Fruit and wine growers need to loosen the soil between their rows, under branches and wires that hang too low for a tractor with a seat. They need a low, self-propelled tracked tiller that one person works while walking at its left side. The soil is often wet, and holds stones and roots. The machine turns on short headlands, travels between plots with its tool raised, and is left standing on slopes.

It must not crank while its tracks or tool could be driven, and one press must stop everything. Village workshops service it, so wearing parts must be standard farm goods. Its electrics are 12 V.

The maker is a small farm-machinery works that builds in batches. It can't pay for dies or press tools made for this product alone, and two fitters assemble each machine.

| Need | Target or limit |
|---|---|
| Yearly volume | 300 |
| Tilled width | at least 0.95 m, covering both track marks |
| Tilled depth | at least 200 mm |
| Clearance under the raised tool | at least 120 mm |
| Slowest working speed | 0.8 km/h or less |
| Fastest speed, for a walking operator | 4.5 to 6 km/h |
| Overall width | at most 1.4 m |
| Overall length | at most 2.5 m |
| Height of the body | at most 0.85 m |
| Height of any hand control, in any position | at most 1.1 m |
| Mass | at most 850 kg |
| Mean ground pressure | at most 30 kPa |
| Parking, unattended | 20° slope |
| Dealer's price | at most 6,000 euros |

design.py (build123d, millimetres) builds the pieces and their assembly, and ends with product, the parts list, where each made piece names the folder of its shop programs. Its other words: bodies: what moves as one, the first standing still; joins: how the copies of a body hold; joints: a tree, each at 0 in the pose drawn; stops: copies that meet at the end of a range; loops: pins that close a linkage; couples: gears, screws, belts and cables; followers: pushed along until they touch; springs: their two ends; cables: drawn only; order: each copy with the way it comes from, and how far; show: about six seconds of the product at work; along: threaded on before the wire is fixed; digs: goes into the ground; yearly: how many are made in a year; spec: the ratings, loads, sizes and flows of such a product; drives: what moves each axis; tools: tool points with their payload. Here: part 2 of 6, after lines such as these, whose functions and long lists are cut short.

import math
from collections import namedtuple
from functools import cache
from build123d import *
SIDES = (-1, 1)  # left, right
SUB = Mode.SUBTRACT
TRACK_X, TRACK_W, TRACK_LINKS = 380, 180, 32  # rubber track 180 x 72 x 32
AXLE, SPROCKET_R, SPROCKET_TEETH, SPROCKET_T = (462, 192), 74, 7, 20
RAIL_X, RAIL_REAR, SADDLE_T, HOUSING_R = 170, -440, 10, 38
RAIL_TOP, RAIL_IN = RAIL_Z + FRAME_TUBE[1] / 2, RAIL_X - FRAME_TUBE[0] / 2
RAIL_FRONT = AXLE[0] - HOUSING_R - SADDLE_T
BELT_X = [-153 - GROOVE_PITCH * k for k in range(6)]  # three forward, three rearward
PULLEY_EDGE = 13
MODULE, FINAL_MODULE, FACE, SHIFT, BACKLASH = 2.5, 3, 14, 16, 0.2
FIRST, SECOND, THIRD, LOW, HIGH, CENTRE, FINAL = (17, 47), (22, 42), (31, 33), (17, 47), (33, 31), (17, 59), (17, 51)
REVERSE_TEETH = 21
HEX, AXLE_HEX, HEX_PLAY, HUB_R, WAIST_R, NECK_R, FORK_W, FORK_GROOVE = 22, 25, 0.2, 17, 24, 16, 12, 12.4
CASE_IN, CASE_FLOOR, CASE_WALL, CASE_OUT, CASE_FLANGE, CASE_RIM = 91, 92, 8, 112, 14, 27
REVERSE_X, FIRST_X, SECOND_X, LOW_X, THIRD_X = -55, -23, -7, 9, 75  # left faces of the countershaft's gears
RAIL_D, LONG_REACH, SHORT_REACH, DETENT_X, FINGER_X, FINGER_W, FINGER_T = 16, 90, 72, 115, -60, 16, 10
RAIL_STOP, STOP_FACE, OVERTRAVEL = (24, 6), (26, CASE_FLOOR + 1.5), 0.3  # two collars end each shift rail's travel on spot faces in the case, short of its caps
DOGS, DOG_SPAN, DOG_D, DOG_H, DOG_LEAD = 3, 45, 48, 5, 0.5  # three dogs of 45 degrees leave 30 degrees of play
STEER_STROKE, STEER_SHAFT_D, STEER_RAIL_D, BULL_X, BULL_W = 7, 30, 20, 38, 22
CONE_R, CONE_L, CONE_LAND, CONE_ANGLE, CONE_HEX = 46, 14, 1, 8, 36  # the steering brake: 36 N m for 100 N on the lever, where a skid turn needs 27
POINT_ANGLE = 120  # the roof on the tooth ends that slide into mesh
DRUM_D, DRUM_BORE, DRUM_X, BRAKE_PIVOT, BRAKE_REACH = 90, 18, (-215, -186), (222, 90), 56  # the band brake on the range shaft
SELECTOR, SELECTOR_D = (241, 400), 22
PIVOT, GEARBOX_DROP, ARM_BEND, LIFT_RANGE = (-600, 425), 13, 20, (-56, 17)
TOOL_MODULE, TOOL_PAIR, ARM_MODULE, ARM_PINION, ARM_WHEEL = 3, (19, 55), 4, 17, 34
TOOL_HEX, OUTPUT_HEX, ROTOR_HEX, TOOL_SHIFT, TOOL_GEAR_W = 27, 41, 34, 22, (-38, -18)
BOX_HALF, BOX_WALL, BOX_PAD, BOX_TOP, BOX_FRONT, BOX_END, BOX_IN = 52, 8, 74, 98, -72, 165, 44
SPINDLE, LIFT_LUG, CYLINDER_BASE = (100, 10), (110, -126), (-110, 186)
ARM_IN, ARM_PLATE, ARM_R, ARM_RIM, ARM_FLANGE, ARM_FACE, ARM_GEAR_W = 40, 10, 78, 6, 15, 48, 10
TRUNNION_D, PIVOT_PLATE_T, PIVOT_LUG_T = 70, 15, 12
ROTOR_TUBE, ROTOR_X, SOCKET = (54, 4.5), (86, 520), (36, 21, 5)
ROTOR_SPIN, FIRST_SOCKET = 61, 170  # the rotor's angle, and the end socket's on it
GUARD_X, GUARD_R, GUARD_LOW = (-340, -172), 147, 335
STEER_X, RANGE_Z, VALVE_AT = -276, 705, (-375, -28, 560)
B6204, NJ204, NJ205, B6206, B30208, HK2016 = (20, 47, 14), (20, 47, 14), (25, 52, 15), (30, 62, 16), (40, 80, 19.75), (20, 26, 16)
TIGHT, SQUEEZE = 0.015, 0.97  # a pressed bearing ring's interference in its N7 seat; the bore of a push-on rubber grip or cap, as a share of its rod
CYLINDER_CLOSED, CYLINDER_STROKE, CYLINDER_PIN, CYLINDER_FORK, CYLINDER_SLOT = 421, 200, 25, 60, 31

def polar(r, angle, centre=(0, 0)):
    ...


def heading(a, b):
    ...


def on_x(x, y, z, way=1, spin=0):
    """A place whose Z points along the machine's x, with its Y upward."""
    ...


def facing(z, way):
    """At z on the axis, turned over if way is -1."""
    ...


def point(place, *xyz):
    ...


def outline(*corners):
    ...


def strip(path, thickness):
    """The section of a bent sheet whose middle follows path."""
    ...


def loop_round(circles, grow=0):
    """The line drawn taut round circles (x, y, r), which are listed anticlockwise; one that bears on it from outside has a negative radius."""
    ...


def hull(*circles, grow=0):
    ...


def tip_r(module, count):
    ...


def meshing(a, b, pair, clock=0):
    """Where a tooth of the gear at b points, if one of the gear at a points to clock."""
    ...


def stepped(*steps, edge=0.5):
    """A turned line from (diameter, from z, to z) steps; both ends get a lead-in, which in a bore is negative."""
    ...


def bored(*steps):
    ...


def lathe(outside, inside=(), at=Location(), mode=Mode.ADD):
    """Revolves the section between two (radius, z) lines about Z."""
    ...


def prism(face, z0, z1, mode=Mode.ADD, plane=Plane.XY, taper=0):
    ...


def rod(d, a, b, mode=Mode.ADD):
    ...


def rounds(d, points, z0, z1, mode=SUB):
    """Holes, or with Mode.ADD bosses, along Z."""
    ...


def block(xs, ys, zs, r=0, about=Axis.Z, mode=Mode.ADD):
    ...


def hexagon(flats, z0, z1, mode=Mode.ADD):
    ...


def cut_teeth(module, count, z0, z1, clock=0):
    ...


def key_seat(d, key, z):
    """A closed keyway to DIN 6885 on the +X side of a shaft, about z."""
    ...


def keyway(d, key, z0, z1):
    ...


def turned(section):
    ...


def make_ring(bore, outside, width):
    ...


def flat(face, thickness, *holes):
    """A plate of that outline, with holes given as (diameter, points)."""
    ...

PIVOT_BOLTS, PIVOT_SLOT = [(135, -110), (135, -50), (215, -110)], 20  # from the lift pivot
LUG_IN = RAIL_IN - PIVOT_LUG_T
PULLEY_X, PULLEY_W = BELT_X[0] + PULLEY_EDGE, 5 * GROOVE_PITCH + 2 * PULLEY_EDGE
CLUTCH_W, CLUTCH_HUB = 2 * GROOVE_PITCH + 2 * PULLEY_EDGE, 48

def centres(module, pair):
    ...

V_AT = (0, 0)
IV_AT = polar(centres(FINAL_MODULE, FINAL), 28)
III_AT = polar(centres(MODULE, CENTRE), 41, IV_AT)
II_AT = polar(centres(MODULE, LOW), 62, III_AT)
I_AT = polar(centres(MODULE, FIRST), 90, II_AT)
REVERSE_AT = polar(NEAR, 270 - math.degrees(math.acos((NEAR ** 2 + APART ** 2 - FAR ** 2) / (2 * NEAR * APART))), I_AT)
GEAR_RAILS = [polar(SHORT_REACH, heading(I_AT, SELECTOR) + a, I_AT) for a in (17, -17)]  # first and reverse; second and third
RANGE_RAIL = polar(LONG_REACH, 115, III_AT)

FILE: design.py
STEER_RAILS = [polar(LONG_REACH, a, IV_AT) for a in (101, 141)]
DETENTS = [(*GEAR_RAILS[0], 160), (*GEAR_RAILS[1], -10), (*RANGE_RAIL, 140)]
RAILS_MID = tuple((a + b) / 2 for a, b in zip(*GEAR_RAILS))
FINGER_REACH = math.dist(SELECTOR, RAILS_MID)
GATE_D, GATE_NECK, GATE_AT = 12, 6.5, polar(FINGER_REACH + 11.6, heading(SELECTOR, RAILS_MID), SELECTOR)  # the finger can change rails only through this pin's neck, in neutral
STAY_AT, VENT_AT, PLUGS = (150, 70), (150, 255), [(115, 150), polar(75, 250)]  # the plugs: oil level and filler, drain
RAIL_SEAL, STEER_SEAL, SELECTOR_SEAL, BRAKE_SEAL = (RAIL_D, 22, 4), (STEER_RAIL_D, 26, 4), (SELECTOR_D, 28, 4), (B6204[0], 35, 7)
CASE_SHAPE = [(*V_AT, 86), (*IV_AT, 83), (*III_AT, 70), (*II_AT, 68), (*SELECTOR, 30)]
CASE_BOLT_LINE = loop_round(CASE_SHAPE, 18)
CASE_BOLTS = [tuple(CASE_BOLT_LINE.position_at(k / 12))[:2] for k in range(12)]
CASE_DOWELS = [tuple(CASE_BOLT_LINE.position_at(k / 24))[:2] for k in (3, 15)]
HOUSING_BOLTS = [polar(48, 45 + 90 * k) for k in range(4)]
CARRIER_BOLTS = [polar(40, 30 + 120 * k) for k in range(3)]
BEARING_FLOOR, STEER_FLOOR, DETENT_BOSS, SEAL_BOSS, STAY_X = CASE_IN + B6204[2], CASE_IN + NJ205[2], 127, 116, RAIL_IN - 0.1
HOUSING_SPIGOT, CARRIER_SPIGOT, RING_SPIGOT, REVERSE_SEAT = 72, 54, 64, HK2016[0] - 0.03
BOSS_DRAFT = 0.07
INPUT_KEY, BRAKE_KEY, TOOL_KEY = (6, 6, 36), (6, 6, 25), (8, 7, 36)


def world(at):
    return AXLE[0] + at[0], AXLE[1] + at[1]


def in_case(at, x=0, way=1, spin=0):
    return on_x(x, *world(at), way, spin)


def cone(at, r, z0, z1, mode=Mode.ADD):
    """A cast boss that has radius r at its foot z0."""
    add(Solid.make_cone(r, r - BOSS_DRAFT * abs(z1 - z0), abs(z1 - z0), Plane((at[0], at[1], z0), z_dir=(0, 0, z1 - z0))), mode=mode)


def travel_room(side):
    """The inside of a half, as its core shapes it."""
    with BuildPart() as room:
        prism(hull(*CASE_SHAPE, grow=0.1), -4 * side, side * CASE_FLOOR, taper=1.5)
        fillet(room.edges().group_by(Axis.Z)[0 if side < 0 else -1], 4)
    return room.part


def travel_casting(side, stock=0):
    """A half of the case, solid as the pattern shapes it, with stock on the faces that are machined."""
    outer = CASE_FLOOR + CASE_WALL
    with BuildPart() as half:
        prism(hull(*CASE_SHAPE, grow=CASE_WALL), 0, side * outer, taper=1.5)
        fillet(half.edges().group_by(Axis.Z)[0 if side < 0 else -1], 8)
        prism(hull(*CASE_SHAPE, grow=CASE_RIM + 0.026 * stock), -side * stock, side * CASE_FLANGE, taper=1.5)
        bosses = [(V_AT, 59, CASE_OUT + stock), (SELECTOR, 20, CASE_OUT), (STAY_AT, 18, STAY_X + stock), (IV_AT, 42, CASE_OUT), (III_AT, 32, SEAL_BOSS if side < 0 else CASE_OUT), *((at, 18, CASE_OUT) for at in STEER_RAILS)]
        if side < 0:
            bosses += [(I_AT, 53, CASE_OUT + stock), (II_AT, 38, CASE_OUT), (REVERSE_AT, 20, CASE_OUT - 1), (GATE_AT, 14, CASE_OUT - 1), *((at, 16, CASE_OUT) for at in (*GEAR_RAILS, RANGE_RAIL))]
        else:
            bosses += [(I_AT, 32, CASE_OUT), (II_AT, 32, CASE_OUT), (RANGE_RAIL, 25, DETENT_BOSS)]
            prism(hull(*((*at, 25) for at in GEAR_RAILS)), outer - 3, DETENT_BOSS, taper=math.degrees(math.atan(BOSS_DRAFT)))
        for at, r, top in bosses:
            cone(at, r, side * (outer - 3), side * top)
    return half.part


def seal_seats(side):
    """The counterbores that take a seal or a cap where a rail comes through: size, places, the boss's face."""
    return [(STEER_SEAL, STEER_RAILS, CASE_OUT), (RAIL_SEAL, [RANGE_RAIL, *GEAR_RAILS], CASE_OUT if side < 0 else DETENT_BOSS), (SELECTOR_SEAL, [SELECTOR], CASE_OUT)]


def ball_seats(side):
    """The shafts that run in a 6204 in this half."""
    return [II_AT, III_AT] if side < 0 else [I_AT, II_AT, III_AT]


def travel_case(side):
    with BuildPart() as half:
        add(travel_casting(side))
        add(travel_room(side), mode=SUB)
        rounds(HOUSING_SPIGOT + 0.04, [V_AT], side * 85, side * CASE_OUT)
        rounds(B6204[1], ball_seats(side), side * 85, side * BEARING_FLOOR)
        rounds(RING_SPIGOT, [IV_AT], side * 85, side * STEER_FLOOR)
        rounds(40, ball_seats(side), side * CASE_IN, side * (BEARING_FLOOR + 1))
        rounds(44, [IV_AT], side * CASE_IN, side * (STEER_FLOOR + 1))
        rounds(STOP_FACE[0], [*GEAR_RAILS, RANGE_RAIL], side * 85, side * STOP_FACE[1])
        rounds(RAIL_D + 0.06, [*GEAR_RAILS, RANGE_RAIL], side * 85, side * DETENT_BOSS)
        rounds(STEER_RAIL_D + 0.06, STEER_RAILS, side * 85, side * CASE_OUT)
        rounds(SELECTOR_D + 0.06, [SELECTOR], side * 85, side * CASE_OUT)
        for size, points, face in seal_seats(side):
            rounds(size[1], points, side * (face - size[2]), side * face)
        rounds(10, HOUSING_BOLTS, side * 85, side * CASE_OUT)
        rounds(12, [STAY_AT], side * (STAY_X - 24), side * STAY_X)
        rounds(8, CASE_DOWELS, 0, side * CASE_FLANGE)
        rounds(8 if side < 0 else 9, CASE_BOLTS, 0, side * CASE_FLANGE)
        if side < 0:
            rounds(CARRIER_SPIGOT + 0.04, [I_AT], -85, -CASE_OUT)
            rounds(BRAKE_SEAL[1], [III_AT], -85, -SEAL_BOSS)
            rounds(8, [(I_AT[0] - u, I_AT[1] + v) for u, v in CARRIER_BOLTS], -85, -CASE_OUT)
            rounds(REVERSE_SEAT, [REVERSE_AT], -85, -CASE_OUT)
            rounds(GATE_D, [GATE_AT], -85, -CASE_OUT)
        else:
            rounds(16, PLUGS, 85, CASE_OUT)
            rounds(10, [VENT_AT], 85, CASE_OUT)
            for u, v, angle in DETENTS:
                rod(8, (u, v, DETENT_X), (*polar(26, angle, (u, v)), DETENT_X), SUB)
    return half.part


def make_left_case():
    return travel_case(-1)


def make_right_case():
    return travel_case(1)


Gear = namedtuple("Gear", "outside inside rings flats")
Ring = namedtuple("Ring", "module teeth z0 z1 clock pointed")  # pointed: the faces, -1 and 1, that slide into mesh


def spur(*steps, flats=HEX, inside=None):
    """Steps are (diameter, from, to) or, where toothed, a Ring."""
    outside = stepped(*[(2 * tip_r(*s[:2]), *s[2:4]) if len(s) > 3 else s for s in steps], edge=0)
    return Gear(outside, inside or bored((flats, outside[0][1], outside[-1][1])), [s for s in steps if len(s) > 3], 0 if inside else flats)


def ring(count, z, clock=0, module=MODULE, face=FACE, pointed=()):
    return Ring(module, count, z, z + face, clock, pointed)


def gap(z0, z1, d=2 * WAIST_R):
    """A waist with the fork's groove in its middle."""
    a, b = (z0 + z1 - FORK_GROOVE) / 2, (z0 + z1 + FORK_GROOVE) / 2
    return (d, z0, a), (2 * NECK_R, a, b), (d, b, z1)


HUB, HUB_END = 2 * HUB_R, CASE_IN - 0.1
REVERSE_CLOCK = meshing(I_AT, REVERSE_AT, (FIRST[0], REVERSE_TEETH))
THIRD_CLOCK = meshing(I_AT, II_AT, THIRD)
LOW_SLIDER, CLUSTER_END = LOW_X + SHIFT, THIRD_X - SHIFT
FIRST_NECK, FIRST_FORK_T, FIRST_GROOVE = 29, 8, (-53, -44.6)
FIRST_PINION = spur((HUB, -62, FIRST_GROOVE[0]), (FIRST_NECK, *FIRST_GROOVE), (HUB, FIRST_GROOVE[1], FIRST_X - SHIFT), ring(FIRST[0], FIRST_X - SHIFT, pointed=SIDES))
LOW_PINION = spur(ring(LOW[0], LOW_X, pointed=[1]))
SPEED_CLUSTER = spur(ring(SECOND[0], SECOND_X + SHIFT, pointed=[-1]), *gap(SECOND_X + SHIFT + FACE, CLUSTER_END), ring(THIRD[0], CLUSTER_END, pointed=[1]))
REVERSE_WHEEL = spur((HUB, -HUB_END, REVERSE_X), ring(SECOND[1], REVERSE_X, meshing(REVERSE_AT, II_AT, (REVERSE_TEETH, SECOND[1]), REVERSE_CLOCK)))
FIRST_WHEEL = spur((HUB, REVERSE_X + FACE, FIRST_X), ring(FIRST[1], FIRST_X, meshing(I_AT, II_AT, FIRST), pointed=[-1]))
SECOND_WHEEL = spur((HUB, FIRST_X + FACE, SECOND_X), ring(SECOND[1], SECOND_X, meshing(I_AT, II_AT, SECOND), pointed=[1]), (HUB, SECOND_X + FACE, LOW_X))
THIRD_WHEEL = spur((HUB, LOW_X + FACE, THIRD_X), ring(THIRD[1], THIRD_X, THIRD_CLOCK, pointed=[-1]), (HUB, THIRD_X + FACE, HUB_END))
RANGE_CLUSTER = spur(ring(LOW[1], LOW_SLIDER, meshing(II_AT, III_AT, LOW), pointed=[-1]), *gap(LOW_SLIDER + FACE, CLUSTER_END), ring(HIGH[1], CLUSTER_END, meshing(II_AT, III_AT, HIGH, THIRD_CLOCK), pointed=[1]))
OUTPUT_PINION = spur((HUB, -HUB_END, -FACE / 2), ring(CENTRE[0], -FACE / 2))
OUTPUT_PIN_X = -50
REVERSE_ENDS = (0.5 - CASE_FLOOR, REVERSE_X + FACE)
REVERSE_IDLER = spur((36, REVERSE_ENDS[0], REVERSE_X), ring(REVERSE_TEETH, REVERSE_X, REVERSE_CLOCK, pointed=[1]), inside=bored((HK2016[1] - TIGHT, *REVERSE_ENDS)))
NEEDLES_X = (REVERSE_ENDS[0] + 0.5, REVERSE_ENDS[1] - 0.5 - HK2016[2])
DOG_X, DOG_TOP, DOG_GAP = FACE / 2 + 0.5, FACE / 2 + DOG_H, 360 / DOGS - DOG_SPAN
DOG_CLOCK = {side: 90 / DOGS * (1 + side) + (DOG_GAP - DOG_SPAN) / 2 - 0.1 for side in SIDES}  # the middle of a gap on each face of the centre wheel, which is drawn driving forward
CENTRE_WHEEL = spur((DOG_D, -DOG_TOP, -FACE / 2), ring(CENTRE[1], -FACE / 2, meshing(III_AT, IV_AT, CENTRE)), (DOG_D, FACE / 2, DOG_TOP), inside=bored((STEER_SHAFT_D - 0.04, -DOG_TOP, DOG_TOP)))  # shrunk on
STEER_NECK, STEER_FORK_Z, STEER_TEETH_Z, CONE_WEB = 36, 10, (25, 55), 4
PINION_L = STEER_TEETH_Z[1] + CONE_WEB - 0.5
STEERING_PINION = spur((DOG_D, 0, STEER_FORK_Z), (STEER_NECK, STEER_FORK_Z, STEER_FORK_Z + FORK_GROOVE), (43, STEER_FORK_Z + FORK_GROOVE, STEER_TEETH_Z[0]),
                       ring(FINAL[0], STEER_TEETH_Z[0], 0, FINAL_MODULE, STEER_TEETH_Z[1] - STEER_TEETH_Z[0]), (42, STEER_TEETH_Z[1], PINION_L), inside=bored((STEER_SHAFT_D + 0.12, 0, PINION_L)))
AXLE_BEARING_X, HUB_NOSE = (94, 324), (40, 2)  # the hubs' noses bear on the inner rings only
BULL_GEAR = spur(ring(FINAL[1], BULL_X, 0, FINAL_MODULE, BULL_W), (46, BULL_X + BULL_W, AXLE_BEARING_X[0] - HUB_NOSE[1]), (HUB_NOSE[0], AXLE_BEARING_X[0] - HUB_NOSE[1], AXLE_BEARING_X[0]), flats=AXLE_HEX)
AXLE_SPIN = [180 - meshing(IV_AT, V_AT, FINAL, 180), meshing(IV_AT, V_AT, FINAL)]


def tooth_points(gear):
    """A pointed mill runs in along each gap, and leaves a ridge on each tooth: ring, face, its z, the mill, the radius that it stops at, the depth."""
    for r in gear.rings:
        for way in r.pointed:
            face, mill, tip = r.z1 if way > 0 else r.z0, 4 * r.module, tip_r(r.module, r.teeth)
            hub = max((radius for radius, z in gear.outside if way * (z - face) > 0), default=0)
            depth = tip * math.sin(math.pi / r.teeth) / math.tan(math.radians(POINT_ANGLE / 2)) + 0.1
            yield r, way, face, mill, max(tip - 2 * r.module, hub + mill / 2 + 0.2), round(depth, 2)


def point_teeth(r, way, face, mill, stop, depth):
    high = mill / 2 / math.tan(math.radians(POINT_ANGLE / 2))
    with BuildPart(mode=Mode.PRIVATE) as cut:
        prism(outline((0, 0), (mill / 2, high), (-mill / 2, high)), 0, 3 * r.module, plane=Plane.YZ)
        add(Solid.make_cone(0, mill / 2, high))
    add([Rot(0, 0, r.clock + 360 * (k + 0.5) / r.teeth) * Pos(stop, 0, face - way * depth) * Rot(90 - 90 * way, 0, 0) * cut.part for k in range(r.teeth)], mode=SUB)


def cut_dogs(top, way, clock=0):
    """Mills the gaps between the dogs of a face, and a lead-in on their flanks."""
    for angle in (clock + 360 * k / DOGS for k in range(DOGS)):
        between = outline((0, 0), polar(DOG_D, angle - DOG_GAP / 2), polar(DOG_D, angle + DOG_GAP / 2))
        prism(between, top, top - way * DOG_H, SUB)
        prism(between, top - way * DOG_LEAD, top, SUB, taper=-45)


def toothed(gear):
    lathe(gear.outside)
    for r in gear.rings:
        cut_teeth(*r[:5])
    for points in tooth_points(gear):
        point_teeth(*points)
    lathe(gear.inside, mode=SUB)
    if gear.flats:
        hexagon(gear.flats + HEX_PLAY, gear.outside[0][1], gear.outside[-1][1], SUB)


def make_gear(gear):
    with BuildPart() as piece:
        toothed(gear)
    return piece.part


def make_first_pinion():
    return make_gear(FIRST_PINION)


def make_low_pinion():
    return make_gear(LOW_PINION)


def make_speed_cluster():
    return make_gear(SPEED_CLUSTER)


def make_reverse_wheel():
    return make_gear(REVERSE_WHEEL)


def make_first_wheel():
    return make_gear(FIRST_WHEEL)


def make_second_wheel():
    return make_gear(SECOND_WHEEL)


def make_third_wheel():
    return make_gear(THIRD_WHEEL)


def make_range_cluster():
    return make_gear(RANGE_CLUSTER)


def make_reverse_idler():
    oil = (NEEDLES_X[0] + HK2016[2] + NEEDLES_X[1]) / 2
    with BuildPart() as idler:
        toothed(REVERSE_IDLER)
        rod(5, (0, -HUB, oil), (0, HUB, oil), SUB)  # lets splashed oil in between the needle bearings
    return idler.part


def make_output_pinion():
    with BuildPart() as pinion:
        toothed(OUTPUT_PINION)
        rod(5.1, (0, -HUB, OUTPUT_PIN_X), (0, HUB, OUTPUT_PIN_X), SUB)
    return pinion.part


def make_centre_wheel():
    with BuildPart() as wheel:
        toothed(CENTRE_WHEEL)
        for side in SIDES:
            cut_dogs(side * DOG_TOP, side, DOG_CLOCK[side])
    return wheel.part


def make_steering_pinion():
    with BuildPart() as pinion:
        toothed(STEERING_PINION)
        cut_dogs(0, -1)
        hexagon_end(CONE_HEX, PINION_L, STEER_TEETH_Z[1])  # carries the brake cone
    return pinion.part


def make_bull_gear():
    return make_gear(BULL_GEAR)


def hex_section(flats, seat, ends, shoulders):
    """Hexagon bar with a round seat at each end."""
    return stepped((seat, ends[0], shoulders[0]), (2 * math.ceil(flats / math.sqrt(3)), *shoulders), (seat, shoulders[1], ends[1]), edge=0.8)


def hex_shaft(flats, line):
    lathe(line)
    hexagon(flats, line[0][1], line[-1][1], Mode.INTERSECT)


def hexagon_end(flats, end, run_out, radius=0):
    """Mills the end of a round shaft to a hexagon, whose flats run out with that radius."""
    flat = outline((flats / 2, end), (flats / 2, run_out, radius), (flats, run_out), (flats, end))
    for k in range(6):
        prism(flat, -flats, flats, SUB, Plane.XZ.rotated((0, 0, 30 + 60 * k)))


CLUTCH_X = [PULLEY_X, BELT_X[3] + PULLEY_EDGE]  # inner faces of the travel and tool clutches
INPUT_KEY_X, TOOL_KEY_W = CLUTCH_X[0] - CLUTCH_HUB / 2 + 2, CLUTCH_HUB / 2 - 2 - CLUTCH_X[1]
INPUT_END = CLUTCH_X[0] - CLUTCH_HUB + 1
INPUT_BEARING_X = CASE_OUT + 5  # out in the carrier, close to the belts
INPUT_SHAFT = hex_section(HEX, B6204[0], (INPUT_END, BEARING_FLOOR), (-INPUT_BEARING_X, CASE_IN))
LAY_SHAFT = hex_section(HEX, B6204[0], (-BEARING_FLOOR, BEARING_FLOOR), (-CASE_IN, CASE_IN))
RANGE_SHAFT = stepped((DRUM_BORE, DRUM_X[0] + 1, DRUM_X[1]), (B6204[0], DRUM_X[1], -CASE_IN), (2 * math.ceil(HEX / math.sqrt(3)), -CASE_IN, CASE_IN), (B6204[0], CASE_IN, BEARING_FLOOR), edge=0.8)
BRAKE_KEY_X, SPRING_WASHER, STEER_SEAT = sum(DRUM_X) / 2 + 0.5, (25.05, 42, 1), NJ205[0] + TIGHT  # the seat is m5
SPRING_X = (DOG_X + STEER_TEETH_Z[1] + CONE_WEB, CASE_IN - SPRING_WASHER[2])
STEERING_SHAFT = stepped((STEER_SEAT, -STEER_FLOOR, -SPRING_X[1]), (STEER_SHAFT_D, -SPRING_X[1], SPRING_X[1]), (STEER_SEAT, SPRING_X[1], STEER_FLOOR), edge=0.8),
SPROCKET_X = (AXLE_BEARING_X[1] + B6206[2], TRACK_X + 20)
AXLE_FLATS = [(BULL_X + 1, AXLE_BEARING_X[0] + 1), (SPROCKET_X[1] - 1, SPROCKET_X[0] - 1)]  # from each end to the run-out
HALF_AXLE = stepped((B6206[0], BULL_X + 1, AXLE_BEARING_X[0] + B6206[2]), (36, AXLE_BEARING_X[0] + B6206[2], AXLE_BEARING_X[1]), (B6206[0], AXLE_BEARING_X[1], SPROCKET_X[1] - 1), edge=1),
HOUSING_END = SPROCKET_X[0] + 10
AXLE_HOUSING = ([(HOUSING_SPIGOT / 2 - 1, AXLE_BEARING_X[0]), (HOUSING_SPIGOT / 2, AXLE_BEARING_X[0] + 1), (HOUSING_SPIGOT / 2, CASE_OUT), (58, CASE_OUT), (58, CASE_OUT + 12), (HOUSING_R, CASE_OUT + 12), (HOUSING_R, HOUSING_END - 1), (HOUSING_R - 1, HOUSING_END)],
                bored((B6206[1] - TIGHT, AXLE_BEARING_X[0], AXLE_BEARING_X[0] + B6206[2]), (54, AXLE_BEARING_X[0] + B6206[2], AXLE_BEARING_X[1]), (B6206[1] - TIGHT, AXLE_BEARING_X[1], HOUSING_END)))
SPROCKET_HUB = (stepped((HUB_NOSE[0], SPROCKET_X[0], SPROCKET_X[0] + HUB_NOSE[1]), (45, SPROCKET_X[0] + HUB_NOSE[1], HOUSING_END + 2), (68, HOUSING_END + 2, TRACK_X - SPROCKET_T / 2),
                        (60, TRACK_X - SPROCKET_T / 2, SPROCKET_X[1])), bored((AXLE_HEX, *SPROCKET_X)))
CARRIER_NOSE, CARRIER_D, CARRIER_T, CARRIER_L, CARRIER_SEAT = 60, 100, 8, -CLUTCH_X[0] - CASE_OUT - 0.5, INPUT_BEARING_X + NJ204[2] - CASE_OUT
INPUT_CARRIER = stepped((CARRIER_SPIGOT, -5, 0), (CARRIER_D, 0, CARRIER_T), (CARRIER_NOSE, CARRIER_T, CARRIER_L)), bored((NJ204[1] - TIGHT, -5, CARRIER_SEAT), (40, CARRIER_SEAT, CARRIER_L))
INPUT_SLEEVE = stepped((25, INPUT_BEARING_X + NJ204[2], -CLUTCH_X[0])), bored((20.04, INPUT_BEARING_X + NJ204[2], -CLUTCH_X[0]))
CONE_X, CONE_TAPER = DOG_X + STEER_TEETH_Z[1], math.tan(math.radians(CONE_ANGLE))
BRAKE_X, RING_FLOOR = CONE_X + CONE_LAND + STEER_STROKE, CASE_IN - 4
BRAKE_CONE = ([(CONE_R, CONE_X), (CONE_R, CONE_X + CONE_LAND), (CONE_R - (CONE_L - CONE_LAND) * CONE_TAPER, CONE_X + CONE_L)],
              bored((CONE_HEX, CONE_X, SPRING_X[0]), (43, SPRING_X[0], SPRING_X[0] + 3), (78, SPRING_X[0] + 3, CONE_X + CONE_L)))
BRAKE_RING = (stepped((2 * CONE_R + 10, BRAKE_X, CASE_IN), (RING_SPIGOT + 0.05, CASE_IN, STEER_FLOOR)),
              [(CONE_R, BRAKE_X), (CONE_R - (RING_FLOOR - BRAKE_X) * CONE_TAPER, RING_FLOOR), ((NJ205[1] - TIGHT) / 2, RING_FLOOR), ((NJ205[1] - TIGHT) / 2, STEER_FLOOR)])
REVERSE_PIN = stepped((HK2016[0], -CASE_OUT + 2, REVERSE_ENDS[1] + 0.3), (28, REVERSE_ENDS[1] + 0.3, REVERSE_ENDS[1] + 4)),
GATE_X = (FINGER_X - FINGER_T / 2 - 1, FINGER_X + FINGER_T / 2 + 1)
GATE_PIN = stepped((GATE_D + 0.03, -CASE_OUT + 2, GATE_X[0]), (GATE_NECK, *GATE_X), (GATE_D + 0.03, GATE_X[1], FINGER_X + SHIFT)),
RAIL_CAP = stepped((RAIL_SEAL[1] + 0.05, 0, 30)), [(9, 0), (9, 28.5), (0, 28.5)]
END_WASHER, DOG_SPRING = (50, 6), (2.5, 42, 2, 55)  # the spring: wire, outside, coils, free length


def make_steering_shaft():
    return turned(STEERING_SHAFT)


def make_input_sleeve():
    return turned(INPUT_SLEEVE)


def make_brake_ring():
    return turned(BRAKE_RING)


def make_brake_cone():
    with BuildPart() as piece:
        lathe(*BRAKE_CONE)
        hexagon(CONE_HEX + HEX_PLAY, CONE_X, SPRING_X[0] + 3, SUB)
    return piece.part


def make_reverse_pin():
    return turned(REVERSE_PIN)


def make_gate_pin():
    return turned(GATE_PIN)


def make_rail_cap():
    return turned(RAIL_CAP)


def make_dog_spring():
    return make_ring(DOG_SPRING[1] - 2 * DOG_SPRING[0], DOG_SPRING[1], SPRING_X[1] - SPRING_X[0])


def make_input_shaft():
    with BuildPart() as shaft:
        hex_shaft(HEX, INPUT_SHAFT)
        key_seat(B6204[0], INPUT_KEY, INPUT_KEY_X)
        rounds(8, [(0, 0)], INPUT_END, INPUT_END + 18)
    return shaft.part


def make_countershaft():
    with BuildPart() as shaft:
        hex_shaft(HEX, LAY_SHAFT)
    return shaft.part


def make_range_shaft():
    with BuildPart() as shaft:
        hex_shaft(HEX, RANGE_SHAFT)
        rod(5, (0, -HEX, OUTPUT_PIN_X), (0, HEX, OUTPUT_PIN_X), SUB)
        key_seat(DRUM_BORE, BRAKE_KEY, BRAKE_KEY_X)
        rounds(8, [(0, 0)], DRUM_X[0] + 1, DRUM_X[0] + 19)
    return shaft.part


def make_half_axle():
    with BuildPart() as axle:
        lathe(*HALF_AXLE)
        for end, run_out in AXLE_FLATS:
            hexagon_end(AXLE_HEX, end, run_out)
        rounds(10, [(0, 0)], BULL_X, BULL_X + 22)
        rounds(10, [(0, 0)], SPROCKET_X[1] - 22, SPROCKET_X[1])
    return axle.part


def flanged(section, d, points):
    with BuildPart() as piece:
        lathe(*section)
        rounds(d, points, section[0][0][1], section[0][-1][1])
    return piece.part


def make_axle_housing():
    return flanged(AXLE_HOUSING, 11, HOUSING_BOLTS)


def make_input_carrier():
    return flanged(INPUT_CARRIER, 9, CARRIER_BOLTS)


CAM_T = 9


def make_travel_cam_plate():
    """The fixed half of the ball ramp: the carrier's flange backs it, and the heads of the carrier's screws keep it from turning."""
    return flanged((stepped((CARRIER_D, 0, CAM_T)), bored((CARRIER_NOSE + 0.1, 0, CAM_T))), 13.4, CARRIER_BOLTS)


def make_sprocket_hub():
    with BuildPart() as hub:
        lathe(*SPROCKET_HUB)
        hexagon(AXLE_HEX + HEX_PLAY, *SPROCKET_X, SUB)
    return hub.part


def make_sprocket():
    tooth = outline((SPROCKET_R - 6, -13), (SPROCKET_R + 13, -6, 3), (SPROCKET_R + 13, 6, 3), (SPROCKET_R - 6, 13))
    with BuildPart() as sprocket:
        with BuildSketch():
            Circle(SPROCKET_R)
            with PolarLocations(0, SPROCKET_TEETH):
                add(tooth)
            Circle(30.15, mode=SUB)
        extrude(amount=SPROCKET_T)
    return sprocket.part


def make_end_washer():
    return flat(Circle(END_WASHER[0] / 2, mode=Mode.PRIVATE), END_WASHER[1], (11, [(0, 0)]))


BRAKE_SCREWS, BRAKE_PLATE_X, BRAKE_LEVER_X = [(60, 66), (100, 62)], (-RAIL_IN - 14, -RAIL_IN - 10), -234


def make_gearbox_stay():
    reach, low = RAIL_FRONT + SADDLE_T - AXLE[0] - STAY_AT[0], HOUSING_R + 6 - STAY_AT[1]
    return flat(outline((reach, low), (20, low, 20), (20, 18, 20), (reach, 18)), 10, (13, [(0, 0)]), (8, [(u - STAY_AT[0], v - STAY_AT[1]) for u, v in BRAKE_SCREWS]))


def make_brake_band():
    """The band brake's back plate and cover, with the spindle of its lever; the lined band inside isn't drawn."""
    cover = DRUM_D / 2 + 7
    with BuildPart() as brake:
        prism(hull((*BRAKE_SCREWS[0], 12), (*III_AT, cover)) + hull((*BRAKE_SCREWS[1], 12), (*III_AT, cover - 1)) + hull((*III_AT, cover - 1), (*BRAKE_PIVOT, 14)), *BRAKE_PLATE_X)
        rounds(2 * cover, [III_AT], DRUM_X[0] + 1, BRAKE_PLATE_X[0], Mode.ADD)
        rounds(26, [BRAKE_PIVOT], BRAKE_LEVER_X + 0.2, BRAKE_PLATE_X[0], Mode.ADD)
        rounds(12, [BRAKE_PIVOT], BRAKE_LEVER_X - 11, BRAKE_LEVER_X + 1, Mode.ADD)
        rounds(18, [BRAKE_PIVOT], BRAKE_LEVER_X - 11, BRAKE_LEVER_X - 8.2, Mode.ADD)
        rounds(DRUM_D + 1.6, [III_AT], DRUM_X[0], BRAKE_PLATE_X[0])
        rounds(24, [III_AT], *BRAKE_PLATE_X)
        rounds(26, [STAY_AT], BRAKE_PLATE_X[0] - 6, BRAKE_PLATE_X[1])  # clears the stay's bolt
        rounds(9, BRAKE_SCREWS, *BRAKE_PLATE_X)
    return brake.part


def make_brake_drum():
    with BuildPart() as drum:
        lathe(stepped((DRUM_D, DRUM_X[0], DRUM_X[0] + 23), (36, DRUM_X[0] + 23, DRUM_X[1])), bored((DRUM_BORE + 0.02, *DRUM_X)))
        keyway(DRUM_BORE, BRAKE_KEY, *DRUM_X)
    return drum.part


def make_brake_lever():
    return flat(hull((0, 0, 13), (-BRAKE_REACH, 0, 9)), 8, (12.1, [(0, 0)]), (6, [(-BRAKE_REACH, 0)]))


def rail_line(z0, z1, detents=(), neck=None, d=RAIL_D):
    r, cuts = d / 2, []
    if neck:
        cuts += [(r, neck - FINGER_T / 2 - 0.6), (4.5, neck - FINGER_T / 2 - 0.6), (4.5, neck + FINGER_T / 2 + 0.6), (r, neck + FINGER_T / 2 + 0.6)]
    for z in (DETENT_X + SHIFT * k for k in detents):
        cuts += [(r, z - 2), (r - 1, z - 1), (r - 1, z + 1), (r, z + 2)]
    return [(r - 1, z0), (r, z0 + 1), *cuts, (r, z1 - 1), (r - 1, z1)],


RANGE_END, STEER_END, STEER_DOWEL = 146, STEER_X - 11, (8, 28)
GEAR_RAIL, RANGE_RAIL_LINE, STEER_RAIL = rail_line(-119, 134.5, (-1, 0, 1), FINGER_X), rail_line(-119, RANGE_END, (-1, 1)), rail_line(STEER_END, CASE_OUT + 12, d=STEER_RAIL_D)
RAIL_COLLAR = stepped((RAIL_STOP[0], 0, RAIL_STOP[1])), bored((RAIL_D + 0.2, 0, RAIL_STOP[1]))
COLLAR_X = STOP_FACE[1] - SHIFT - OVERTRAVEL - RAIL_STOP[1]  # the inner face, which takes the weld
SELECTOR_END, LEVER_D = -152, 14
SELECTOR_SHAFT = stepped((SELECTOR_D, SELECTOR_END, 132), edge=1),
SELECT_SWING = round(math.degrees((math.dist(*GEAR_RAILS) - FINGER_W) / 2 / FINGER_REACH - 5 / FINGER_REACH), 1)
FINGER_SPIN = heading(SELECTOR, RAILS_MID) - SELECT_SWING  # first gear is in


def make_gear_rail():
    return turned(GEAR_RAIL)


def make_range_rail():
    with BuildPart() as rail:
        lathe(*RANGE_RAIL_LINE)
        rounds(8, [(0, 0)], RANGE_END - 14, RANGE_END)
    return rail.part


def make_rail_collar():
    return turned(RAIL_COLLAR)


def make_steering_rail():
    with BuildPart() as rail:
        lathe(*STEER_RAIL)
        rod(STEER_DOWEL[0], (-RAIL_D, 0, STEER_X), (RAIL_D, 0, STEER_X), SUB)
    return rail.part


def make_selector_shaft():
    with BuildPart() as shaft:
        lathe(*SELECTOR_SHAFT)
        rounds(LEVER_D + 0.1, [(0, 0)], SELECTOR_END, SELECTOR_END + 28)
        for z in (SELECTOR_END + 13, FINGER_X):
            rod(5, (0, -SELECTOR_D, z), (0, SELECTOR_D, z), SUB)
    return shaft.part


def make_selector_finger():
    with BuildPart() as finger:
        with BuildSketch():
            add(hull((0, 0, 18), (FINGER_REACH, 0, FINGER_W / 2)))
            Circle(SELECTOR_D / 2 + 0.1, mode=SUB)
        extrude(amount=FINGER_T)
        rod(5, (0, -20, FINGER_T / 2), (0, 20, FINGER_T / 2), SUB)
    return finger.part


def fork(reach, jaw, horn, thickness, eye, neck, rail=RAIL_D):
    """The rail's eye is at the origin and the shaft at reach along X; the horns end 1 short of the shaft's middle."""
    half = [(-eye, eye, eye), *([(4, eye, 8), (12, neck, 4)] if neck < eye else []), (reach - 42, neck, 20), (reach - 22, horn, 12), (reach - 1, horn, 2)]
    with BuildPart() as piece:
        with BuildSketch():
            add(outline(*((x, -y, r) for x, y, r in half), *half[::-1]))
            Circle(rail / 2 + 0.1, mode=SUB)
            with Locations((reach, 0)):
                Circle(jaw, mode=SUB)
        extrude(amount=thickness)
    return piece.part


def make_long_fork():
    return fork(LONG_REACH, NECK_R + 0.5, 26, FORK_W, 17, 17)


def make_short_fork():
    return fork(SHORT_REACH, NECK_R + 0.5, 26, FORK_W, 15, 15)


def make_first_fork():
    return fork(SHORT_REACH, FIRST_NECK / 2 + 0.4, 19.5, FIRST_FORK_T, 14, 9.5)  # its neck passes the gate pin


def make_steering_fork():
    return fork(LONG_REACH, STEER_NECK / 2 + 0.5, 28, FORK_W, 19, 19, STEER_RAIL_D)


# ================================================================ tool drive
TOOL = on_x(0, *PIVOT, -1, -GEARBOX_DROP)
B_AT = (centres(TOOL_MODULE, TOOL_PAIR), 0)
C_AT = (B_AT[0] + centres(ARM_MODULE, (ARM_PINION, ARM_WHEEL)), 0)
D_AT, F_AT = (polar(k * ARM_MODULE * ARM_WHEEL, -ARM_BEND, C_AT) for k in (1, 2))
ROTOR_AT = point(TOOL, *F_AT, 0)[1:]
BOX_FLANGE, FLANGE_V = BOX_END - 14, (-104, 118)
FLANGE_BOLTS = [(105, -63), (105, 0), (105, 63), (-88, -63), (-88, 63)]  # (v, w)
FLANGE_DOWELS, FLANGE_DOWEL = [(8, -63), (8, 63)], (10, 24)  # they set the mesh that crosses this joint
COVER_U, COVER_T, TOWER_TOP, WINDOW = (2, 148), 10, 132, ((11, 140), 28)
COVER_BOLTS = [(u, w) for u in (14, 136) for w in (-40, 40)]
BREATHER_AT, OIL_PLUG_AT = (118, -22), (36, -14)
TRUNNION_BOLTS, CAP_BOLTS = [polar(48, 45 + 90 * k) for k in range(4)], [polar(39, 45 + 90 * k) for k in range(4)]
TRUNNION_SPIGOT, CAP_SPIGOT = 66, 62


def in_tool(at, w=0, way=1, spin=0):
    return TOOL * Pos(*at, 0) * facing(w, way) * Rot(0, 0, spin)


def on_top(at, v):
    """Upright on the tool gearbox at (u, w)."""
    return TOOL * Location(Plane((at[0], v, at[1]), (1, 0, 0), (0, 1, 0)))


def box_side(grow):
    top = BOX_TOP - 1 + grow
    return outline((BOX_FRONT - grow, -42 - 0.6 * grow, 40 + grow), (30, -top, 40 + grow), (BOX_END - 1, -top), (BOX_END - 1, top), (BOX_FRONT - grow, top, 50 + grow))


def tool_room(past):
    """The inside of the tool gearbox; its two openings run on by past."""
    with BuildPart() as room:
        prism(box_side(-BOX_WALL), -BOX_IN - 0.5, BOX_IN + 0.5)
        fillet([e for e in room.edges().filter_by(Plane.XY) if e.center().X < BOX_END - 2], 4)
        block((BOX_END - 20, BOX_END + past), (BOX_WALL + 1 - BOX_TOP, BOX_TOP - 1 - BOX_WALL), (-BOX_IN - 0.5, BOX_IN + 0.5), 4, Axis.X)
        block(WINDOW[0], (70, BOX_TOP + past), (-WINDOW[1], WINDOW[1]), 8, Axis.Y)
    return room.part


def tool_casting(stock=0):
    """Solid, as the pattern shapes it; it parts at w = 0."""
    u, v = LIFT_LUG
    with BuildPart() as box:
        for side in SIDES:
            prism(box_side(0), 0, side * BOX_HALF, taper=1)
            prism(outline((BOX_FLANGE - 1.4, FLANGE_V[0] - 1.4, 4), (BOX_END + 4.5, FLANGE_V[0] - 1.4), (BOX_END + 4.5, FLANGE_V[1] + 1.4), (BOX_FLANGE - 1.4, FLANGE_V[1] + 1.4, 4)), 0, side * (BOX_PAD + stock), taper=1)
            prism(outline((COVER_U[0] - 4, 80), (BOX_FLANGE, 80), (BOX_FLANGE, BOX_TOP + 4), (COVER_U[0] - 4, BOX_TOP + 4)), 0, side * BOX_HALF, taper=1)
            prism(outline((u - 23.5, -92), (u - 23.5, v - 23.5, 23), (u + 23.5, v - 23.5, 23), (u + 23.5, -92)), 0, side * 14.5, taper=1)
            prism(outline((-59, -59, 59), (BOX_FLANGE + 5, -59), (BOX_FLANGE + 5, 59), (-59, 59, 59)), side * (BOX_HALF - 2), side * (BOX_PAD + stock), taper=2)
    return box.part

def make_tool_case():
    with BuildPart() as case:
        add(tool_casting())
        add(tool_room(10), mode=SUB)
        block((BOX_END, BOX_END + 10), (-130, 130), (-90, 90), mode=SUB)  # flange face
        block((-20, BOX_FLANGE - 2), (BOX_TOP, BOX_TOP + 10), (-60, 60), mode=SUB)  # cover face
        for at, d, bolts in (((0, 0), TRUNNION_SPIGOT, TRUNNION_BOLTS), (B_AT, CAP_SPIGOT, CAP_BOLTS)):
            rounds(d + 0.04, [at], -BOX_PAD, BOX_PAD)
            for side in SIDES:
                rounds(8, [(at[0] + u, at[1] + v) for u, v in bolts], side * BOX_PAD, side * (BOX_PAD - 14))
        rounds(CYLINDER_PIN + 0.2, [LIFT_LUG], -20, 20)
        for v, w in FLANGE_BOLTS:
            rod(12, (BOX_FLANGE - 2, v, w), (BOX_END, v, w), SUB)
        for v, w in FLANGE_DOWELS:
            rod(FLANGE_DOWEL[0], (BOX_END - FLANGE_DOWEL[1] / 2, v, w), (BOX_END, v, w), SUB)
        for u, w in COVER_BOLTS:
            rod(8, (u, BOX_TOP - 12, w), (u, BOX_TOP, w), SUB)
    return case.part


TOOL_BEARING_W, TRUNNION_END, TRUNNION_NECK = -CLUTCH_X[1] - 12 - NJ205[2], -CLUTCH_X[1] - 1, LUG_IN - PIVOT_PLATE_T - 0.5
TOOL_END = -CLUTCH_X[1] + CLUTCH_HUB - 1
TOOL_SHAFT = hex_section(TOOL_HEX, NJ205[0], (-BOX_IN - NJ205[2], TOOL_END), (-BOX_IN, TOOL_BEARING_W))
TOOL_LAY_SHAFT = hex_section(TOOL_HEX, NJ205[0], (-BOX_IN - NJ205[2], BOX_IN + NJ205[2]), (-BOX_IN, BOX_IN))
SEAT_R = (NJ205[1] - TIGHT) / 2
BLIND_SEAT = [(SEAT_R + 0.5, BOX_IN), (SEAT_R, BOX_IN + 0.5), (SEAT_R, BOX_IN + NJ205[2]), (20, BOX_IN + NJ205[2]), (20, BOX_IN + NJ205[2] + 3), (0, BOX_IN + NJ205[2] + 3)]
TRUNNION_ROOT = (TRUNNION_SPIGOT, BOX_IN, BOX_PAD), (114, BOX_PAD, BOX_PAD + 10), (78, BOX_PAD + 10, TRUNNION_NECK)
LEFT_TRUNNION = (stepped(*TRUNNION_ROOT, (TRUNNION_D - 0.1, TRUNNION_NECK, TRUNNION_END), edge=1),
                 bored((53, BOX_IN, TOOL_BEARING_W - 2), (NJ205[1] - TIGHT, TOOL_BEARING_W - 2, TOOL_BEARING_W + NJ205[2]), (47, TOOL_BEARING_W + NJ205[2], TRUNNION_END)))
RIGHT_TRUNNION = stepped(*TRUNNION_ROOT, (TRUNNION_D - 0.1, TRUNNION_NECK, LUG_IN + 2), edge=1), BLIND_SEAT
BEARING_CAP = stepped((CAP_SPIGOT, BOX_IN, BOX_PAD), (94, BOX_PAD, BOX_PAD + 8), edge=1), BLIND_SEAT
TOOL_SLEEVE = stepped((30, TOOL_BEARING_W + NJ205[2], -CLUTCH_X[1])), bored((25.04, TOOL_BEARING_W + NJ205[2], -CLUTCH_X[1]))
SHIFT_PIN_W = SPINDLE[1] - TOOL_SHIFT / 2
GROOVE_W = (SHIFT_PIN_W - FORK_GROOVE / 2, SHIFT_PIN_W + FORK_GROOVE / 2)
PINION_NOSE = (38, 0.1 - BOX_IN, TOOL_GEAR_W[0])  # in mesh it stops on the bearing's inner ring, which turns with it
TOOL_PINION = spur(PINION_NOSE, ring(TOOL_PAIR[0], TOOL_GEAR_W[0], 0, TOOL_MODULE, 20, [-1]), (49, TOOL_GEAR_W[1], GROOVE_W[0]), (39, *GROOVE_W), (49, GROOVE_W[1], GROOVE_W[1] + 6), flats=TOOL_HEX)
TOOL_WHEEL = spur((44, 0.1 - BOX_IN, TOOL_GEAR_W[0]), ring(TOOL_PAIR[1], TOOL_GEAR_W[0], meshing((0, 0), B_AT, TOOL_PAIR), TOOL_MODULE, 20, [1]), flats=TOOL_HEX)
TOOL_WHEEL_HOLES = [polar(50, 120 * k) for k in range(3)]  # they hold it down on the mill
ARM_TEETH_W = (ARM_GEAR_W - ARM_FACE / 2, ARM_GEAR_W + ARM_FACE / 2)  # off centre, 4 clear of the tool wheel's side
ARM_DRIVER = spur(ring(ARM_PINION, TOOL_GEAR_W[1], 0, ARM_MODULE, ARM_TEETH_W[1] + 2 - TOOL_GEAR_W[1]), (44, ARM_TEETH_W[1] + 2, BOX_IN - 0.1), flats=TOOL_HEX)
C_CLOCK = meshing(B_AT, C_AT, (ARM_PINION, ARM_WHEEL))
D_CLOCK = meshing(C_AT, D_AT, (ARM_WHEEL, ARM_WHEEL), C_CLOCK)
IDLER_GAP, IDLER_FLOAT = ARM_FACE - 2 * NJ205[2], 0.4  # the pin's bolt clamps the inner rings on a sleeve, and the gear floats between their flanges
IDLER_SEAT = (IDLER_GAP - IDLER_FLOAT) / 2
ARM_IDLER = spur(ring(ARM_WHEEL, -ARM_FACE / 2, 0, ARM_MODULE, ARM_FACE), inside=bored((NJ205[1] - TIGHT, -ARM_FACE / 2, -IDLER_SEAT), (46, -IDLER_SEAT, IDLER_SEAT), (NJ205[1] - TIGHT, IDLER_SEAT, ARM_FACE / 2)))
CONE_W, SHIM = ARM_IN - 0.25, (40, 50, 0.5)  # the shims are chosen to set the taper bearings
SHOULDER_W = CONE_W - SHIM[2]
F_CLOCK = meshing(D_AT, F_AT, (ARM_WHEEL, ARM_WHEEL), D_CLOCK)
OUTPUT_WHEEL = spur((62, 0.1 - SHOULDER_W, ARM_TEETH_W[0]), ring(ARM_WHEEL, ARM_TEETH_W[0], F_CLOCK - ROTOR_SPIN, ARM_MODULE, ARM_FACE), (62, ARM_TEETH_W[1], SHOULDER_W - 0.1), flats=OUTPUT_HEX)
ARM_OUT = ARM_IN + ARM_PLATE
IDLER_PIN = stepped((NJ205[0], 0.5 - ARM_OUT, ARM_OUT), (40, ARM_OUT, ARM_OUT + 5), edge=0.8),
IDLER_SPACER, IDLER_SLEEVE, IDLER_COLLAR = ((stepped((30, 0, long)), bored((25.1, 0, long))) for long in (ARM_IN - 0.1 + ARM_TEETH_W[0], IDLER_GAP, ARM_IN - 0.1 - ARM_TEETH_W[1]))  # the tool wheel's tips pass the spacer with 1.5 to spare
CUP_W, NOSE_END, OUTPUT_END, OUTPUT_SPIGOT, ROTOR_SEAL, RUN_OUT_R = CONE_W + B30208[2], 78, 152, 94, (B30208[0], 55, 7), 2
CROSS_BOLT = Pos(0, 0, 132) * Rot(0, 0, 30) * Rot(0, 90, 0)  # Z across a half rotor, through two flats and between its sockets
OUTPUT_SHAFT = hex_section(OUTPUT_HEX, B30208[0], (-OUTPUT_END, OUTPUT_END), (-SHOULDER_W, SHOULDER_W))
OUTPUT_CAP = (stepped((OUTPUT_SPIGOT - 0.04, ARM_IN + 1, ARM_OUT), (134, ARM_OUT, ARM_OUT + 8), (OUTPUT_SPIGOT, ARM_OUT + 8, 68), (70, 68, NOSE_END), edge=1),
              bored((B30208[1] - TIGHT, ARM_IN + 1, CUP_W), (69, CUP_W, CUP_W + 3), (48, CUP_W + 3, NOSE_END - 7.5), (ROTOR_SEAL[1], NOSE_END - 7.5, NOSE_END)))
OUTPUT_CAP_BOLTS = [polar(57, 30 + 60 * k) for k in range(6)]
HUB_X = ROTOR_X[0] - 6
ROTOR_HUB = stepped((84, HUB_X, ROTOR_X[0]), (ROTOR_TUBE[0] - 2 * ROTOR_TUBE[1] - 0.2, ROTOR_X[0], OUTPUT_END + 3), edge=1), bored((ROTOR_HEX, HUB_X, OUTPUT_END + 3))


def make_tool_pinion():
    return make_gear(TOOL_PINION)


def make_tool_wheel():
    with BuildPart() as wheel:
        toothed(TOOL_WHEEL)
        rounds(9, TOOL_WHEEL_HOLES, *TOOL_GEAR_W)
    return wheel.part


def make_arm_driver():
    return make_gear(ARM_DRIVER)


def make_arm_idler():
    return make_gear(ARM_IDLER)


def make_output_wheel():
    return make_gear(OUTPUT_WHEEL)


def make_tool_sleeve():
    return turned(TOOL_SLEEVE)


def make_idler_spacer():
    return turned(IDLER_SPACER)


def make_idler_sleeve():
    return turned(IDLER_SLEEVE)


def make_idler_collar():
    return turned(IDLER_COLLAR)


def cross_hole(half=Location()):
    rod(10.5, point(half * CROSS_BOLT, 0, 0, -30), point(half * CROSS_BOLT, 0, 0, 30), SUB)


def make_tool_shaft():
    with BuildPart() as shaft:
        hex_shaft(TOOL_HEX, TOOL_SHAFT)
        key_seat(NJ205[0], TOOL_KEY, TOOL_KEY_W)
        rounds(10, [(0, 0)], TOOL_END - 20, TOOL_END)
    return shaft.part


def make_tool_layshaft():
    with BuildPart() as shaft:
        hex_shaft(TOOL_HEX, TOOL_LAY_SHAFT)
    return shaft.part


def make_output_shaft():
    with BuildPart() as shaft:
        hex_shaft(OUTPUT_HEX, OUTPUT_SHAFT)
        for side in SIDES:  # the half rotors' hexagons
            hexagon_end(ROTOR_HEX, side * OUTPUT_END, side * NOSE_END, RUN_OUT_R)
            cross_hole(facing(0, side))
    return shaft.part


def make_left_trunnion():
    return flanged(LEFT_TRUNNION, 9, TRUNNION_BOLTS)


def make_right_trunnion():
    return flanged(RIGHT_TRUNNION, 9, TRUNNION_BOLTS)


def make_bearing_cap():
    return flanged(BEARING_CAP, 9, CAP_BOLTS)


def make_output_cap():
    return flanged(OUTPUT_CAP, 9, OUTPUT_CAP_BOLTS)


def make_idler_pin():
    with BuildPart() as pin:
        lathe(*IDLER_PIN)
        rounds(10, [(0, 0)], -ARM_OUT, 22 - ARM_OUT)
    return pin.part


CAM_ANCHOR, TOOL_SENSOR, CAM_EAR_T = (65, -20), polar(80, 33), 6  # from the lift pivot
FIXTURE_HOLES = [(95, -80), (175, -110)]  # they hold a pivot plate while it is bored


def make_pivot_plate():
    (u0, v0), (u1, v1), (u2, v2), reach = *PIVOT_BOLTS, PIVOT_SLOT / 2
    with BuildPart() as plate:
        with BuildSketch():
            add(hull((0, 0, 55), (u0 - reach, v0, 19), (u0 + reach, v0, 19), (u1 + reach, v1, 22)))
            add(hull((u0, v0, 19), (u2 + reach, v2, 19)))  # a toe under the tie tube
            Circle((TRUNNION_D + 5) / 2, mode=SUB)
            with Locations(*PIVOT_BOLTS):  # slots that tension the tool belts
                SlotCenterToCenter(PIVOT_SLOT, 13, mode=SUB)
            with Locations(*FIXTURE_HOLES):
                Circle(4.25, mode=SUB)
            with Locations(CAM_ANCHOR):
                Circle(5, mode=SUB)
        extrude(amount=PIVOT_PLATE_T)
    return plate.part


def make_tool_cam_plate():
    """The fixed half of the ball ramp; the trunnion turns inside it. The pivot plate backs it, and a screw's head in that plate keeps it from turning."""
    with BuildPart() as plate:
        rounds(TRUNNION_D + 20, [(0, 0)], GUARD_X[1] + LUG_IN, 0, Mode.ADD)
        prism(hull((0, 0, TRUNNION_D / 2 + 9), (*CAM_ANCHOR, 15), (*TOOL_SENSOR, 13)), -CAM_EAR_T, 0)
        rounds(TRUNNION_D + 0.1, [(0, 0)], GUARD_X[1] + LUG_IN, 0)
        rounds(16.4, [CAM_ANCHOR], -CAM_EAR_T, 0)
        rounds(12, [TOOL_SENSOR], -CAM_EAR_T, 0)
    return plate.part


def top_view(at):
    return at[0], -at[1]


def make_tool_cover():
    return flat(outline((COVER_U[0], -50, 10), (COVER_U[1], -50, 10), (COVER_U[1], 50, 10), (COVER_U[0], 50, 10)), COVER_T,
                (9, COVER_BOLTS), (28.2, [top_view(SPINDLE)]), (10, [top_view(BREATHER_AT)]), (16, [top_view(OIL_PLUG_AT)]))


SHIFT_CRANK_V, SHIFT_HUB_H, SHIFT_LEVER_L, SHIFT_LEVER_SWEEP = 45, 26, 420, 4
SHIFT_REACH = 100
SHIFT_SWING = math.degrees(math.asin(TOOL_SHIFT / 2 / SHIFT_REACH))
DISC_SPRING = (16.3, 31.5, 1.75, 2)  # DIN 2093 A: bore, outside, thickness, height as fitted; it is 2.45 free, and presses with 3.4 kN
SHIFT_HUB_V = TOWER_TOP + DISC_SPRING[3]
SHIFT_TOWER = stepped((28, BOX_TOP, BOX_TOP + COVER_T), (36, BOX_TOP + COVER_T, TOWER_TOP)), bored((16.1, BOX_TOP, TOWER_TOP))
SHIFT_SPINDLE = stepped((16, SHIFT_CRANK_V, SHIFT_CRANK_V + 8), (22, SHIFT_CRANK_V + 8, BOX_TOP), (16, BOX_TOP, SHIFT_HUB_V + SHIFT_HUB_H)),
SHIFT_HUB = stepped((30, SHIFT_HUB_V, SHIFT_HUB_V + SHIFT_HUB_H), edge=1), bored((16.1, SHIFT_HUB_V, SHIFT_HUB_V + SHIFT_HUB_H))
SHIFT_LEVER_V = SHIFT_HUB_V + SHIFT_HUB_H / 2


def cross_pinned(section, z, d=5):
    with BuildPart() as piece:
        lathe(*section)
        rod(d, (-40, 0, z), (40, 0, z), SUB)
    return piece.part


def make_disc_spring():
    bore, outside, thick, high = DISC_SPRING
    return turned(([(outside / 2, 0), (outside / 2, thick)], [(bore / 2, high - thick), (bore / 2, high)]))


def make_shift_tower():
    return turned(SHIFT_TOWER)


def make_shift_spindle():
    return cross_pinned(SHIFT_SPINDLE, SHIFT_LEVER_V)


def make_shift_hub():
    return cross_pinned(SHIFT_HUB, SHIFT_LEVER_V)


def make_shift_crank():
    return flat(hull((0, 0, 13), (-SHIFT_REACH, 0, 11)), 8, (16.2, [(0, 0)]), (12, [(-SHIFT_REACH, 0)]))


def make_tool_gear_lever():
    return turned((stepped((LEVER_D, 0, SHIFT_LEVER_L), edge=0),))


def make_breather():  # M10
    return turned(([(5, -10), (5, 0), (9, 0), (9, 6), (7, 8), (7, 46), (10, 46), (10, 58), (6, 62)],))


ARM_START, ARM_MID = BOX_END + ARM_FLANGE, ARM_R + ARM_RIM / 2


def arm_side(along, across):
    """A place on the central case, forward from the rotor's axis and up from its middle."""
    return polar(across, 90 - ARM_BEND, polar(along, 180 - ARM_BEND, F_AT))


def arm_corners(r):
    low = arm_side(0, -r)
    return [(ARM_START, low[1] + (low[0] - ARM_START) * math.tan(math.radians(ARM_BEND))), (*arm_side(-r, -r), r), (*arm_side(-r, r), r), (C_AT[0] + r * math.tan(math.radians(ARM_BEND / 2)), r, r), (ARM_START, r)]


RIM_PATH = [(ARM_START + 1.1, arm_corners(ARM_MID)[0][1] - 1.1 * math.tan(math.radians(ARM_BEND))), *arm_corners(ARM_MID)[1:]]
RIB_BOLTS, DRAIN_AT = [arm_side(198, across) for across in (-42, 42)], arm_side(68, -62)


def make_arm_rim():
    with BuildPart() as rim:
        prism(strip(RIM_PATH, ARM_RIM), -ARM_IN, ARM_IN)
    return rim.part
